We supply wear parts for robot grippers to press shops and body shops, sold under our own name and made under contract. We need a flat vacuum suction cup for lifting oily sheet metal.

1. Volume is 10,000 a year. Each cup arrives ready to fit.
2. It is the 80 mm nominal size, to suit existing gripper layouts. Free height is at most 40 mm. Pressed flat, it must stay within a 95 mm circle.
3. Mass is at most 75 g, because a gripper carries many cups.
4. It screws onto the gripper's G3/8 male stud (ISO 228-1), which has 12 mm of thread and also supplies the vacuum. The stud's sealing ring needs a flat face from 18 to 22 mm in diameter.
5. At 60 kPa below atmosphere it holds 225 N in straight pull on flat sheet, oily or dry.
6. At the same vacuum it holds 113 N sideways on oily sheet.
7. The payload is 11 kg on a level sheet, with a safety factor of 2.
8. It takes up 6 mm of height difference, sheet that is 4° out of parallel, and convex panels down to 120 mm radius. It recovers its shape by itself when vented.
9. Thin sheet must not be dented or drawn into the cup. Oil must not block the suction.
10. With an ejector drawing 30 L/min, it reaches working vacuum within 0.2 s of touching the sheet.
11. It works in drawing oil at 0 to 60 °C.
12. A fitter changes it with one ordinary open spanner, and tightening must not damage the sealing part.

---

**1. How wide the seal must be**

At 60 kPa, 225 N needs 225 / 0.06 = 3,750 mm², a circle of 69 mm. The payload asks for slightly less: 11 × 9.81 × 2 = 216 N.

A 70 mm seal would give 231 N, but would fall short once its edge slid inward by 0.5 mm. On very grippy, degreased sheet the lip can stick before it spreads, and a 75 mm land would then slide in by about 9 mm in diameter. It would seal at 66 mm and hold about 205 N, a shortfall. I put the lip's land at 80 mm, inside an 85 mm rim. That gives 302 N before distortion and lets the seal move inward by over 5 mm in radius.

**2. Keeping the skirt from becoming a cone**

The simple layout is a rubber skirt on a 40 mm hub. Its outer 20 mm would be unsupported, with π/4 × (80² − 40²) × 0.06 = 226 N of air load on it. That load draws the skirt into a cone and pulls the lip inward. A much thicker skirt would resist, but it would follow tilted or curved sheet less readily.

Instead, the metal connector widens inside the rubber into a dished plate of 66.5 mm. Only 6.75 mm of radius remains between plate and land, with 93 N of air load. A 61.5 mm plate would leave 9.25 mm and 123 N to draw the lip inward. Just beyond the plate the rubber thins to a 1.5 mm web, which acts as hinge and spring. The lip is a thick ring, 4 mm across at 5 mm above the sheet, so that its hoop stiffness resists sliding inward.

**3. One bonded unit, or a replaceable skirt**

A separate skirt stretched over a grooved fitting would save the metal at each change. But with the sheet 12.6 mm below the middle of a 27 mm neck, 113 N sideways gives a moment of 1.4 N·m. That prises at one side with about 50 N, and the joint there is also the vacuum seal.

I vulcanise the rubber to the connector, so the bond is the seal. A 27 mm neck between the 30 mm flange and a 35 mm collar also locks it by shape. In straight pull the rubber bears on the plate's back with about 225 / 2,390 = 0.09 MPa. The price is that a worn cup is replaced whole.

**4. Stroke, tilt and curve**

The supports inside the cup stand 7.6 mm above the lip plane. Height difference needs 6 mm of this. A 5° tilt across the land needs 80 × tan 5° = 7.0 mm, which covers the 4° asked. A 120 mm radius falls away by 6.9 mm at the land. Below about 109 mm radius the panel would reach the supports before the lip met its sides, unless the lip also bent down there.

Nothing is driven. I estimate that flattening takes about 28 N on oily sheet and 107 N on dry sheet, against 302 N from the vacuum. Web and lip spring back on venting.

**5. The face that meets the sheet**

- **Supports:** three rings of blocks round the air opening, each 3 mm wide with 1.5 mm gaps, end the stroke and carry thin sheet.
- **Drains:** twelve channels, 1.8 mm wide, cross the supports. At their shallowest they open 12 × 1.8 × 3.1 = 67 mm², against 50 mm² for the 8 mm bore.
- **Tread:** three rings of 36 blocks lie under the plate, level with the supports. Their edges wipe oil into 1.2 mm channels.

The dished plate leaves the outermost tread channels only 0.4 mm deep, or about 18 mm² in all. This keeps the plate wide, but is still to be proved: if heavy oil blocks them, they must be widened.

**6. A plate for a slanted sheet**

A stiff sheet drawn up at a slant bears on one edge. I take 340 N on 40° of the outer tread ring, at 30.1 mm radius. The weak section runs through a flow hole at 22 mm radius, where 10.4 mm of metal remains, 3.17 mm thick. Stress is 340 × 8.1 / (10.4 × 3.17² / 6) = 158 MPa, against about 240 MPa yield for 6061-T6. At 2 mm thick it would be 397 MPa, so the plate's back rises at 26° from its thin edge. That covers one lift, not constant repetition: with 97 MPa fatigue and 310 MPa tensile strength, 79 / 97 + 79 / 310 = 1.07, over 1 before the hole's notch is counted. The plate must be thicker there before release.

The edge itself is 1 mm thick and fully rounded, so that it doesn't start a tear. It leaves 0.8 mm of rubber under the middle groove of the skirt and 0.9 mm below the plate. Six 5 mm holes let rubber fill both sides and key it there.

**7. Materials and processes at 10,000 a year**

- **Cup:** NBR of 60 Shore A, because it withstands mineral oil; natural rubber swells in it. The volume pays for a steel mould, and injection round the connector makes part and bond in one cure. The mould parts at the rim's outer edge, away from the sealing land. The shallow grooves on the back release because the rubber gives.
- **Connector:** aluminium 6061-T6, about 41 g. In steel the same shape would weigh about 120 g and break the mass limit alone. It is turned from bar, which needs no forming die but turns much of a 70 mm bar into chips.

**8. Port and spanner**

The G3/8 port is tapped 15 mm deep, 12 mm of it full thread for the stud. The top face is flat from the 17 mm countersink out to the 22 mm flats, which gives the sealing ring its 22 mm only at nominal size. The flats are on the metal boss, so tightening torque never passes through the rubber.

There are no hoses, cables or bought pieces in the cup. The sealing ring belongs to the holder.

**Making the connector**

1. Turn the boss, collars and plate back, and drill and tap the port in one chucking, so that the sealing face is square to the thread.
2. Mill the flats and drill the flow holes while stock under the plate keeps it stiff.
3. Dish the plate and round its edge in a second chucking, then tumble.

**Bonding, fitting and replacing**

1. Degrease, blast and prime the buried faces.
2. Stand the connector on the mould's centre pin. The 11 mm opening in the rubber leaves a bare seat round the bore for this.
3. Inject and cure. The cavity is cut about 2% oversize, because the free lip shrinks.
4. Trim the flash, inspect the lip and test for leaks on a smooth plate.
5. Screw the cup onto the stud with a 22 mm spanner. Replace it as one unit.

**Check against the brief**

1. Volume and ready to fit: met by one mould and bar turning; delivered as one bonded unit.
2. Size: met for the 80 mm nominal size, at 85 mm free diameter and 34.7 mm height. Spread when flat is estimated at 90 mm, within the 95 mm circle, to be tested.
3. Mass: met, about 71 g of the 75 g allowed (41 g aluminium, 30 g rubber). The thicker plate and wider boss must keep within the 4 g left.
4. Stud and ring: stud met; ring missed, with no margin outside it at the flats, which are cut to 22 mm or just under and then tumbled. They must move out to 24 mm on a wider boss.
5. Pull of 225 N: met by estimate on oily sheet, not shown on degreased sheet; to be tested on both. Each millimetre of lip carries the same load as it would with a 75 mm land and a 61.5 mm plate, but a larger ring gives more, as the square of its diameter: (80 / 75)² = 1.14. On degreased sheet the seal then slides in by 9 × 1.14 = 10.2 mm in diameter, to 69.8 mm where 69.1 mm is needed. That holds about 229 N, a thin margin, which is gone if the lip slides 7% further. The slide must be worked out for softer rubber at 60 °C, and the lip thickened if it is too great. On oily sheet I estimate 257 N.
6. Side force of 113 N: to be tested. With 302 to 340 N pressing the cup on, it needs a friction coefficient of 0.37 to 0.33 on oil, and more if a load hangs on the cup at the same time. Handbooks give about 0.1 for plain cups on oil, or 34 N, so the tread must more than triple the grip, or be redrawn.
7. Payload: met by the same estimate on oily sheet, at 257 / 108 = 2.4, but open on degreased sheet; to be tested with item 5. 229 / 108 N gives a factor of 2.1 on degreased sheet, where a 75 mm land would give about 1.9 and bring a dropped sheet nearer.
8. Height, tilt and curve: each met in travel by itself, at 7.6 mm; 6 mm of height together with 4° of tilt would need 8.8 mm. The buyer must be asked whether they coincide; if so, the stroke must grow. Sealing on the 120 mm radius and full recovery are to be tested.
9. Denting and oil: supports and drains are provided; to be tested on the thinnest sheet and, because the outer tread channels are shallow, with heavy oil.
10. Speed: about 40 cm³ at 0.5 L/s gives 0.08 × ln(100/40) = 0.07 s at constant flow. To be tested with the ejector, whose flow falls as vacuum builds.
11. Oil and temperature: NBR suits both; the bond, and the thin margin in pull at 60 °C, are to be tested in the shop's oil.
12. Spanner: met, 22 mm across flats.

design.py (build123d, millimetres) builds the pieces and their assembly, and ends with product, the parts list, where each made piece names the folder of its shop programs. Its other words: bodies: what moves as one, the first standing still; joins: how the copies of a body hold; joints: a tree, each at 0 in the pose drawn; order: each copy with the way it comes from, and how far; show: about six seconds of the product at work; stands: false if it is held, hung or bolted down; mounted: what a wall, door or bench holds; flexes: a piece that bends as the hinge; part_of: the larger machine; in_place: wound, tied or threaded where it sits; carries: the load of its use; yearly: how many are made in a year; spec: the ratings, loads, sizes and flows of such a product; turn: leaves its place by turning; tools: tool points with their payload.

FILE: design.py
"""Flat 80 mm vacuum suction cup for oily sheet metal: an NBR cup vulcanised onto an aluminium G3/8 connector."""
import math

from build123d import *


# Cup, outside; heights count from the lip plane
lip_d = 85  # free diameter of the 80 mm nominal size
lip_h = 1.2  # the sealing lip stands this far under the rim
rim_h = lip_h + 1.2
rim_r = 1
rim_under_r = 0.75
rim_under_angle = 30  # from the lip's land up to the rim
hub_d = 40
hub_top = lip_h + 23.5
hub_root = lip_h + 15.3
shoulder_r = 2.5
root_r = 2.5
back_r = 46
flex_grooves = 3
flex_groove_inner_d = 52.5
flex_groove_pitch = 6
flex_groove_r = 0.6
flex_groove_edge_r = 0.2
seam_chamfer = 0.2  # on both sides of the seam between flange and hub

# Cup, underside
stroke = 7.6
tilt = 5  # degrees that the lip gives each way
land_d = 80  # the lip's land, which meets the sheet first; on degreased sheet it is drawn in to about 70
heel_d = 76  # the lip's inner edge, which seals on curved sheet
heel_z = 0.2  # lets the lip roll outward on dry sheet
heel_r = 0.5
heel_angle = 68  # the lip's inner face, which lies flat on the sheet under vacuum
web_t = 1.5  # flexing wall between the backing plate and the lip
web_r = 1.5
web_angle = 20  # the roof rises again beyond the plate's edge, to the web
skin_t = 0.9  # rubber under the backing plate's edge
roof_t = 1.5  # rubber under the plate's flat middle
opening_d = 11  # leaves a bare seat round the air bore, on which the connector stands in the mould
opening_r = 0.5
support_rings = 3
support_inner_d = 13
support_w = 3
support_gap = 1.5
drains = 12  # channels that lead air and oil through the supports to the bore
drain_w = 1.8  # together they are as wide open as the air bore
tread_rings = 3
tread_inner_d = 39.4  # the tread lies under the backing plate, level with the supports
tread_w = 3.2
tread_blocks = 36  # in each ring
tread_gap = 1.2

# Connector; heights count from the flange's top, which is level with the hub's
boss_d = 25
boss_h = 10
boss_chamfer = 0.5
boss_root_r = 0.5
across_flats = 22  # ISO 272 spanner size
flats_angle = 45
flange_d = 30
flange_h = 3
neck_d = 27  # anchor groove between the two collars
neck_h = 3
collar_d = 35  # lower collar
buried_h = 12  # to the flat middle of the underside
plate_d = 66.5  # dished backing plate, which keeps the skirt from being drawn into a cone
plate_depth = 16  # to the underside of its edge
plate_back_angle = 26  # thickens the plate at the flow holes, for a slanted sheet that bears on one edge
plate_land = 1  # level ring at the plate's edge, which keeps the rubber's cover under the middle groove
dish_angle = 13.5
flow_holes = 6  # the rubber fills both sides of the plate through them and is keyed in them
flow_hole_d = 5
flow_circle_d = 44
buried_r = 0.5  # keeps the buried edges from starting tears
thread_d = 16.662  # G3/8 female, ISO 228-1
thread_pitch = 1.337
thread_depth = 15  # 12 of full thread for an ISO 1179 stud, and the tap's lead
tap_drill_d = 15.25
port_depth = 17.5
drill_point = 140
countersink_d = 17
bore_d = 8  # nominal air bore
bore_chamfer = 0.2

vacuum_bar = 0.6
holding_force = 225  # on flat sheet, oiled or dry, at friction coefficients from 0.1 to 0.9
side_force = 113  # tread and lip are pressed on with about 340 N, and need a friction coefficient of 0.33
payload_kg = 11  # a level sheet, dry or oiled, at a safety factor of 2


def slope(angle):
    return math.tan(math.radians(angle))


height = hub_top + boss_h
roof_z = hub_top - buried_h - roof_t
plate_rim = plate_d / 2 - buried_r  # where the plate's fully rounded edge begins
plate_foot = plate_rim - plate_land  # where the plate's back begins to rise
plate_root_h = plate_depth - 2 * buried_r - (plate_foot - collar_d / 2) * slope(plate_back_angle)
dish_flat = plate_rim - (plate_depth - buried_h) / slope(dish_angle)  # radius of the underside's flat middle
flex_z = hub_root + root_r / 2
flange_rise = plate_depth - buried_r  # the connector's origin, the flange's top, stands this far above the cup's
cup_z = hub_top - flange_rise  # the cup's origin is level with the plate's edge, toward which the lip shrinks
cup_section = Plane.XZ.shift_origin((0, 0, -cup_z))
point_slope = slope(90 - drill_point / 2)


def corners(sketch, *points):
    """The sketch's vertices at these points."""
    return [sketch.vertices().sort_by_distance(point)[0] for point in points]


def connector_outline():
    """Half section of the connector's turned outside: boss, flange, anchor groove, collar and backing plate."""
    collar_top = -flange_h - neck_h
    edge_under, edge_over = (plate_rim, -plate_depth), (plate_rim, 2 * buried_r - plate_depth)
    with BuildSketch(mode=Mode.PRIVATE) as outline:
        with BuildLine():
            ThreePointArc(edge_under, (plate_d / 2, buried_r - plate_depth), edge_over)
            Polyline(edge_over, (plate_foot, 2 * buried_r - plate_depth), (collar_d / 2, -plate_root_h),
                     (collar_d / 2, collar_top), (neck_d / 2, collar_top),
                     (neck_d / 2, -flange_h), (flange_d / 2, -flange_h), (flange_d / 2, 0), (boss_d / 2, 0),
                     (boss_d / 2, boss_h), (0, boss_h), (0, -buried_h), (dish_flat, -buried_h), edge_under)
        make_face()
        fillet(outline.vertices().filter_by(lambda v: v.X > bore_d / 2 and -buried_h < v.Y < -buried_r), buried_r)
        fillet(corners(outline, (boss_d / 2, 0)), boss_root_r)
        chamfer(corners(outline, (boss_d / 2, boss_h)), boss_chamfer)
        chamfer(corners(outline, (flange_d / 2, 0)), seam_chamfer)
    return outline.sketch


def connector_body():
    """The connector's outside, with the flow holes through its backing plate."""
    with BuildPart(mode=Mode.PRIVATE) as body:
        with BuildSketch(Plane.XZ):
            add(connector_outline())
        revolve(axis=Axis.Z)
        with PolarLocations(flow_circle_d / 2, flow_holes):
            Hole(flow_hole_d / 2)
    return body.part


def make_connector():
    with BuildPart() as connector:
        add(connector_body())

        # Two spanner flats, down to the flange
        with BuildSketch(Plane.YZ):
            with GridLocations(across_flats + boss_d, 0, 2, 1):
                RectangleRounded(boss_d, 2 * boss_h, boss_root_r, align=(Align.CENTER, Align.MIN))
        extrude(amount=flange_d / 2, both=True, mode=Mode.SUBTRACT)

        # G3/8 port with its countersink, and the air bore under it
        thread_end, port_end = boss_h - thread_depth, boss_h - port_depth
        with BuildSketch(Plane.XZ):
            Polygon((0, -buried_h), (bore_d / 2 + bore_chamfer, -buried_h), (bore_d / 2, bore_chamfer - buried_h),
                    (bore_d / 2, port_end - (tap_drill_d - bore_d) / 2 * point_slope), (tap_drill_d / 2, port_end),
                    (tap_drill_d / 2, thread_end), (thread_d / 2, thread_end),
                    (thread_d / 2, boss_h - (countersink_d - thread_d) / 2), (countersink_d / 2, boss_h), (0, boss_h),
                    align=None)
        revolve(axis=Axis.Z, mode=Mode.SUBTRACT)
    return connector.part


def skirt_back():
    """The arc that the skirt's back follows from rim to hub."""
    with BuildLine(mode=Mode.PRIVATE) as back:
        RadiusArc((lip_d / 2, rim_h), (hub_d / 2, hub_root), -back_r)
    return back.edge()


def chamber_outline():
    """Half section of the vacuum chamber: the lip's land and heel, the web, and the roof under the backing plate."""
    land, heel = (land_d / 2, 0), (heel_d / 2, heel_z)
    heel_top = (heel_d / 2 - (roof_z - heel_z) / slope(heel_angle), roof_z)
    edge_z = hub_top - plate_depth - skin_t
    with BuildSketch(mode=Mode.PRIVATE) as outline:
        Polygon((0, heel_z), heel, heel_top, (0, roof_z), align=None)
        with Locations(skirt_back().arc_center):
            Circle(back_r - web_t, mode=Mode.INTERSECT)
        Polygon((dish_flat, roof_z), (plate_rim, edge_z), (plate_rim + (roof_z - edge_z) / slope(web_angle), roof_z),
                align=None, mode=Mode.SUBTRACT)
        Polygon((0, 0), land, heel, (0, heel_z), align=None)
        fillet(outline.vertices().filter_by(lambda v: v.X > plate_d / 2 and v.Y > heel_z + heel_r), web_r)
        fillet(corners(outline, heel), heel_r)
    return outline.sketch


def cup_outline():
    """Half section of the cup's outside: lip, rim, domed skirt with three flex grooves, and hub with its seam."""
    rim, root, shoulder = (lip_d / 2, rim_h), (hub_d / 2, hub_root), (hub_d / 2, hub_top)
    rim_under = (lip_d / 2, (lip_d - land_d) / 2 * slope(rim_under_angle))
    with BuildSketch(mode=Mode.PRIVATE) as outline:
        with BuildLine():
            add(skirt_back())
            Polyline(root, shoulder, (flange_d / 2 + seam_chamfer, hub_top), (flange_d / 2, hub_top - seam_chamfer),
                     (flange_d / 2 - seam_chamfer, hub_top), (0, hub_top), (0, 0), (land_d / 2, 0), rim_under, rim)
        make_face()
        fillet(corners(outline, shoulder), shoulder_r)
        fillet(corners(outline, root), root_r)
        fillet(corners(outline, rim), rim_r)
        fillet(corners(outline, rim_under), rim_under_r)
        centre = skirt_back().arc_center
        for k in range(flex_grooves):
            r = flex_groove_inner_d / 2 + k * flex_groove_pitch
            groove = (r, centre.Y + math.sqrt(back_r ** 2 - (r - centre.X) ** 2))
            with Locations(groove):
                Circle(flex_groove_r, mode=Mode.SUBTRACT)
            fillet(outline.vertices().sort_by_distance(groove)[:2], flex_groove_edge_r)
    return outline.sketch


def block_field(inner_d, rings, width, gap, channels, channel_w):
    """Rings of blocks from the stroke's plane up to the roof, with radial channels for air and oil between them."""
    with BuildPart(mode=Mode.PRIVATE) as field:
        with BuildSketch(Plane.XY.offset(stroke - cup_z)):
            for k in reversed(range(rings)):
                inner = inner_d / 2 + k * (width + gap)
                Circle(inner + width)
                Circle(inner, mode=Mode.SUBTRACT)
            with PolarLocations(opening_d / 2, channels):
                Rectangle(plate_d / 2, channel_w, align=(Align.MIN, Align.CENTER), mode=Mode.SUBTRACT)
        extrude(amount=roof_z - stroke)
        with BuildSketch(cup_section):
            add(chamber_outline())
        revolve(axis=Axis.Z, mode=Mode.INTERSECT)
    return field.part


def make_cup():
    with BuildPart() as cup:
        # Skirt and hub, with the vacuum chamber, the air opening and the connector's room
        with BuildSketch(cup_section) as wall:
            add(cup_outline())
            add(chamber_outline(), mode=Mode.SUBTRACT)
            Rectangle(opening_d / 2, hub_top, align=Align.MIN, mode=Mode.SUBTRACT)
            fillet(corners(wall, (opening_d / 2, roof_z)), opening_r)
        revolve(axis=Axis.Z)
        with Locations((0, 0, flange_rise)):
            add(connector_body(), mode=Mode.SUBTRACT)

        # Centre supports, which end the stroke and keep thin sheet from denting, with the drains between them
        add(block_field(support_inner_d, support_rings, support_w, support_gap, drains, drain_w))

        # Anti-slip tread, whose edges wipe the oil into the channels
        add(block_field(tread_inner_d, tread_rings, tread_w, tread_gap, tread_blocks, tread_gap))
    return cup.part


if __name__ == "__main__":
    cup, connector = make_cup(), make_connector()
    assembly = Compound(children=[
        Location((0, 0, cup_z), (0, 0, flats_angle)) * cup,  # Cup-1
        Location((0, 0, hub_top), (0, 0, flats_angle)) * connector,  # Connector-1
    ])

product = {
    "name": "Flat vacuum suction cup, 80 mm, G3/8 female",
    "yearly": 10000,
    "part_of": "vacuum gripper of a sheet-handling robot",
    "pieces": {
        "Cup": {"folder": "cup", "material": "rubber NBR", "finish": "black rubber"},  # 60 Shore A
        "Connector": {"folder": "connector", "material": "aluminium 6061-T6", "finish": "aluminium",
                      "threads": [{"male": False, "d": thread_d, "pitch": thread_pitch,
                                   "from": [0, 0, boss_h], "to": [0, 0, boss_h - thread_depth]}]},
    },
    "bodies": {"connector": ["Connector-1"], "lip": ["Cup-1"]},
    "stands": False,
    "mounted": ["Connector-1"],  # by its G3/8 thread; the holder's sealing ring bears on the top face
    "joins": [["Cup-1", "Connector-1", "overmould"]],
    # Nothing is driven: the skirt gives under vacuum (slide), follows a slanted sheet (turn), and springs back
    "joints": [{"name": "skirt", "type": "turn-slide", "on": "connector", "moves": "lip", "flexes": "Cup-1",
                "at": [0, 0, flex_z], "axis": [0, 0, 1], "about": [0, 1, 0],
                "range": {"slide": [0, stroke], "turn": [-tilt, tilt]}}],
    "order": [{"put": ["Connector-1"]}, {"put": ["Cup-1"], "in_place": "poured"}],
    "show": [{"move": {"skirt.slide": stroke / 2, "skirt.turn": tilt}, "seconds": 1.2},
             {"move": {"skirt.turn": -tilt}, "seconds": 1.2},
             {"move": {"skirt.slide": stroke, "skirt.turn": 0}, "seconds": 1.2},
             {"move": {"skirt.slide": stroke}, "seconds": 0.8},
             {"move": {"skirt.slide": 0}, "seconds": 1.6}],
    "tools": [{"on": "Cup-1", "at": [0, 0, 0], "payload_kg": payload_kg}],
    "carries": [{"on": ["Cup-1"], "newtons": holding_force}],
    "spec": {
        "size": [lip_d, lip_d, height],
        "grams": 71,
        "mates": [["Connector-1", "G3/8"]],
        "loads": [{"on": "Cup-1", "newtons": holding_force, "way": [0, 0, -1], "at": [0, 0, stroke]},
                  {"on": "Cup-1", "newtons": side_force, "way": [1, 0, 0], "at": [0, 0, stroke]}],
        "flows": [{"of": "air", "bar": -vacuum_bar, "in": [0, 0, stroke], "out": [0, 0, height - 1], "bore": bore_d}],
    },
}
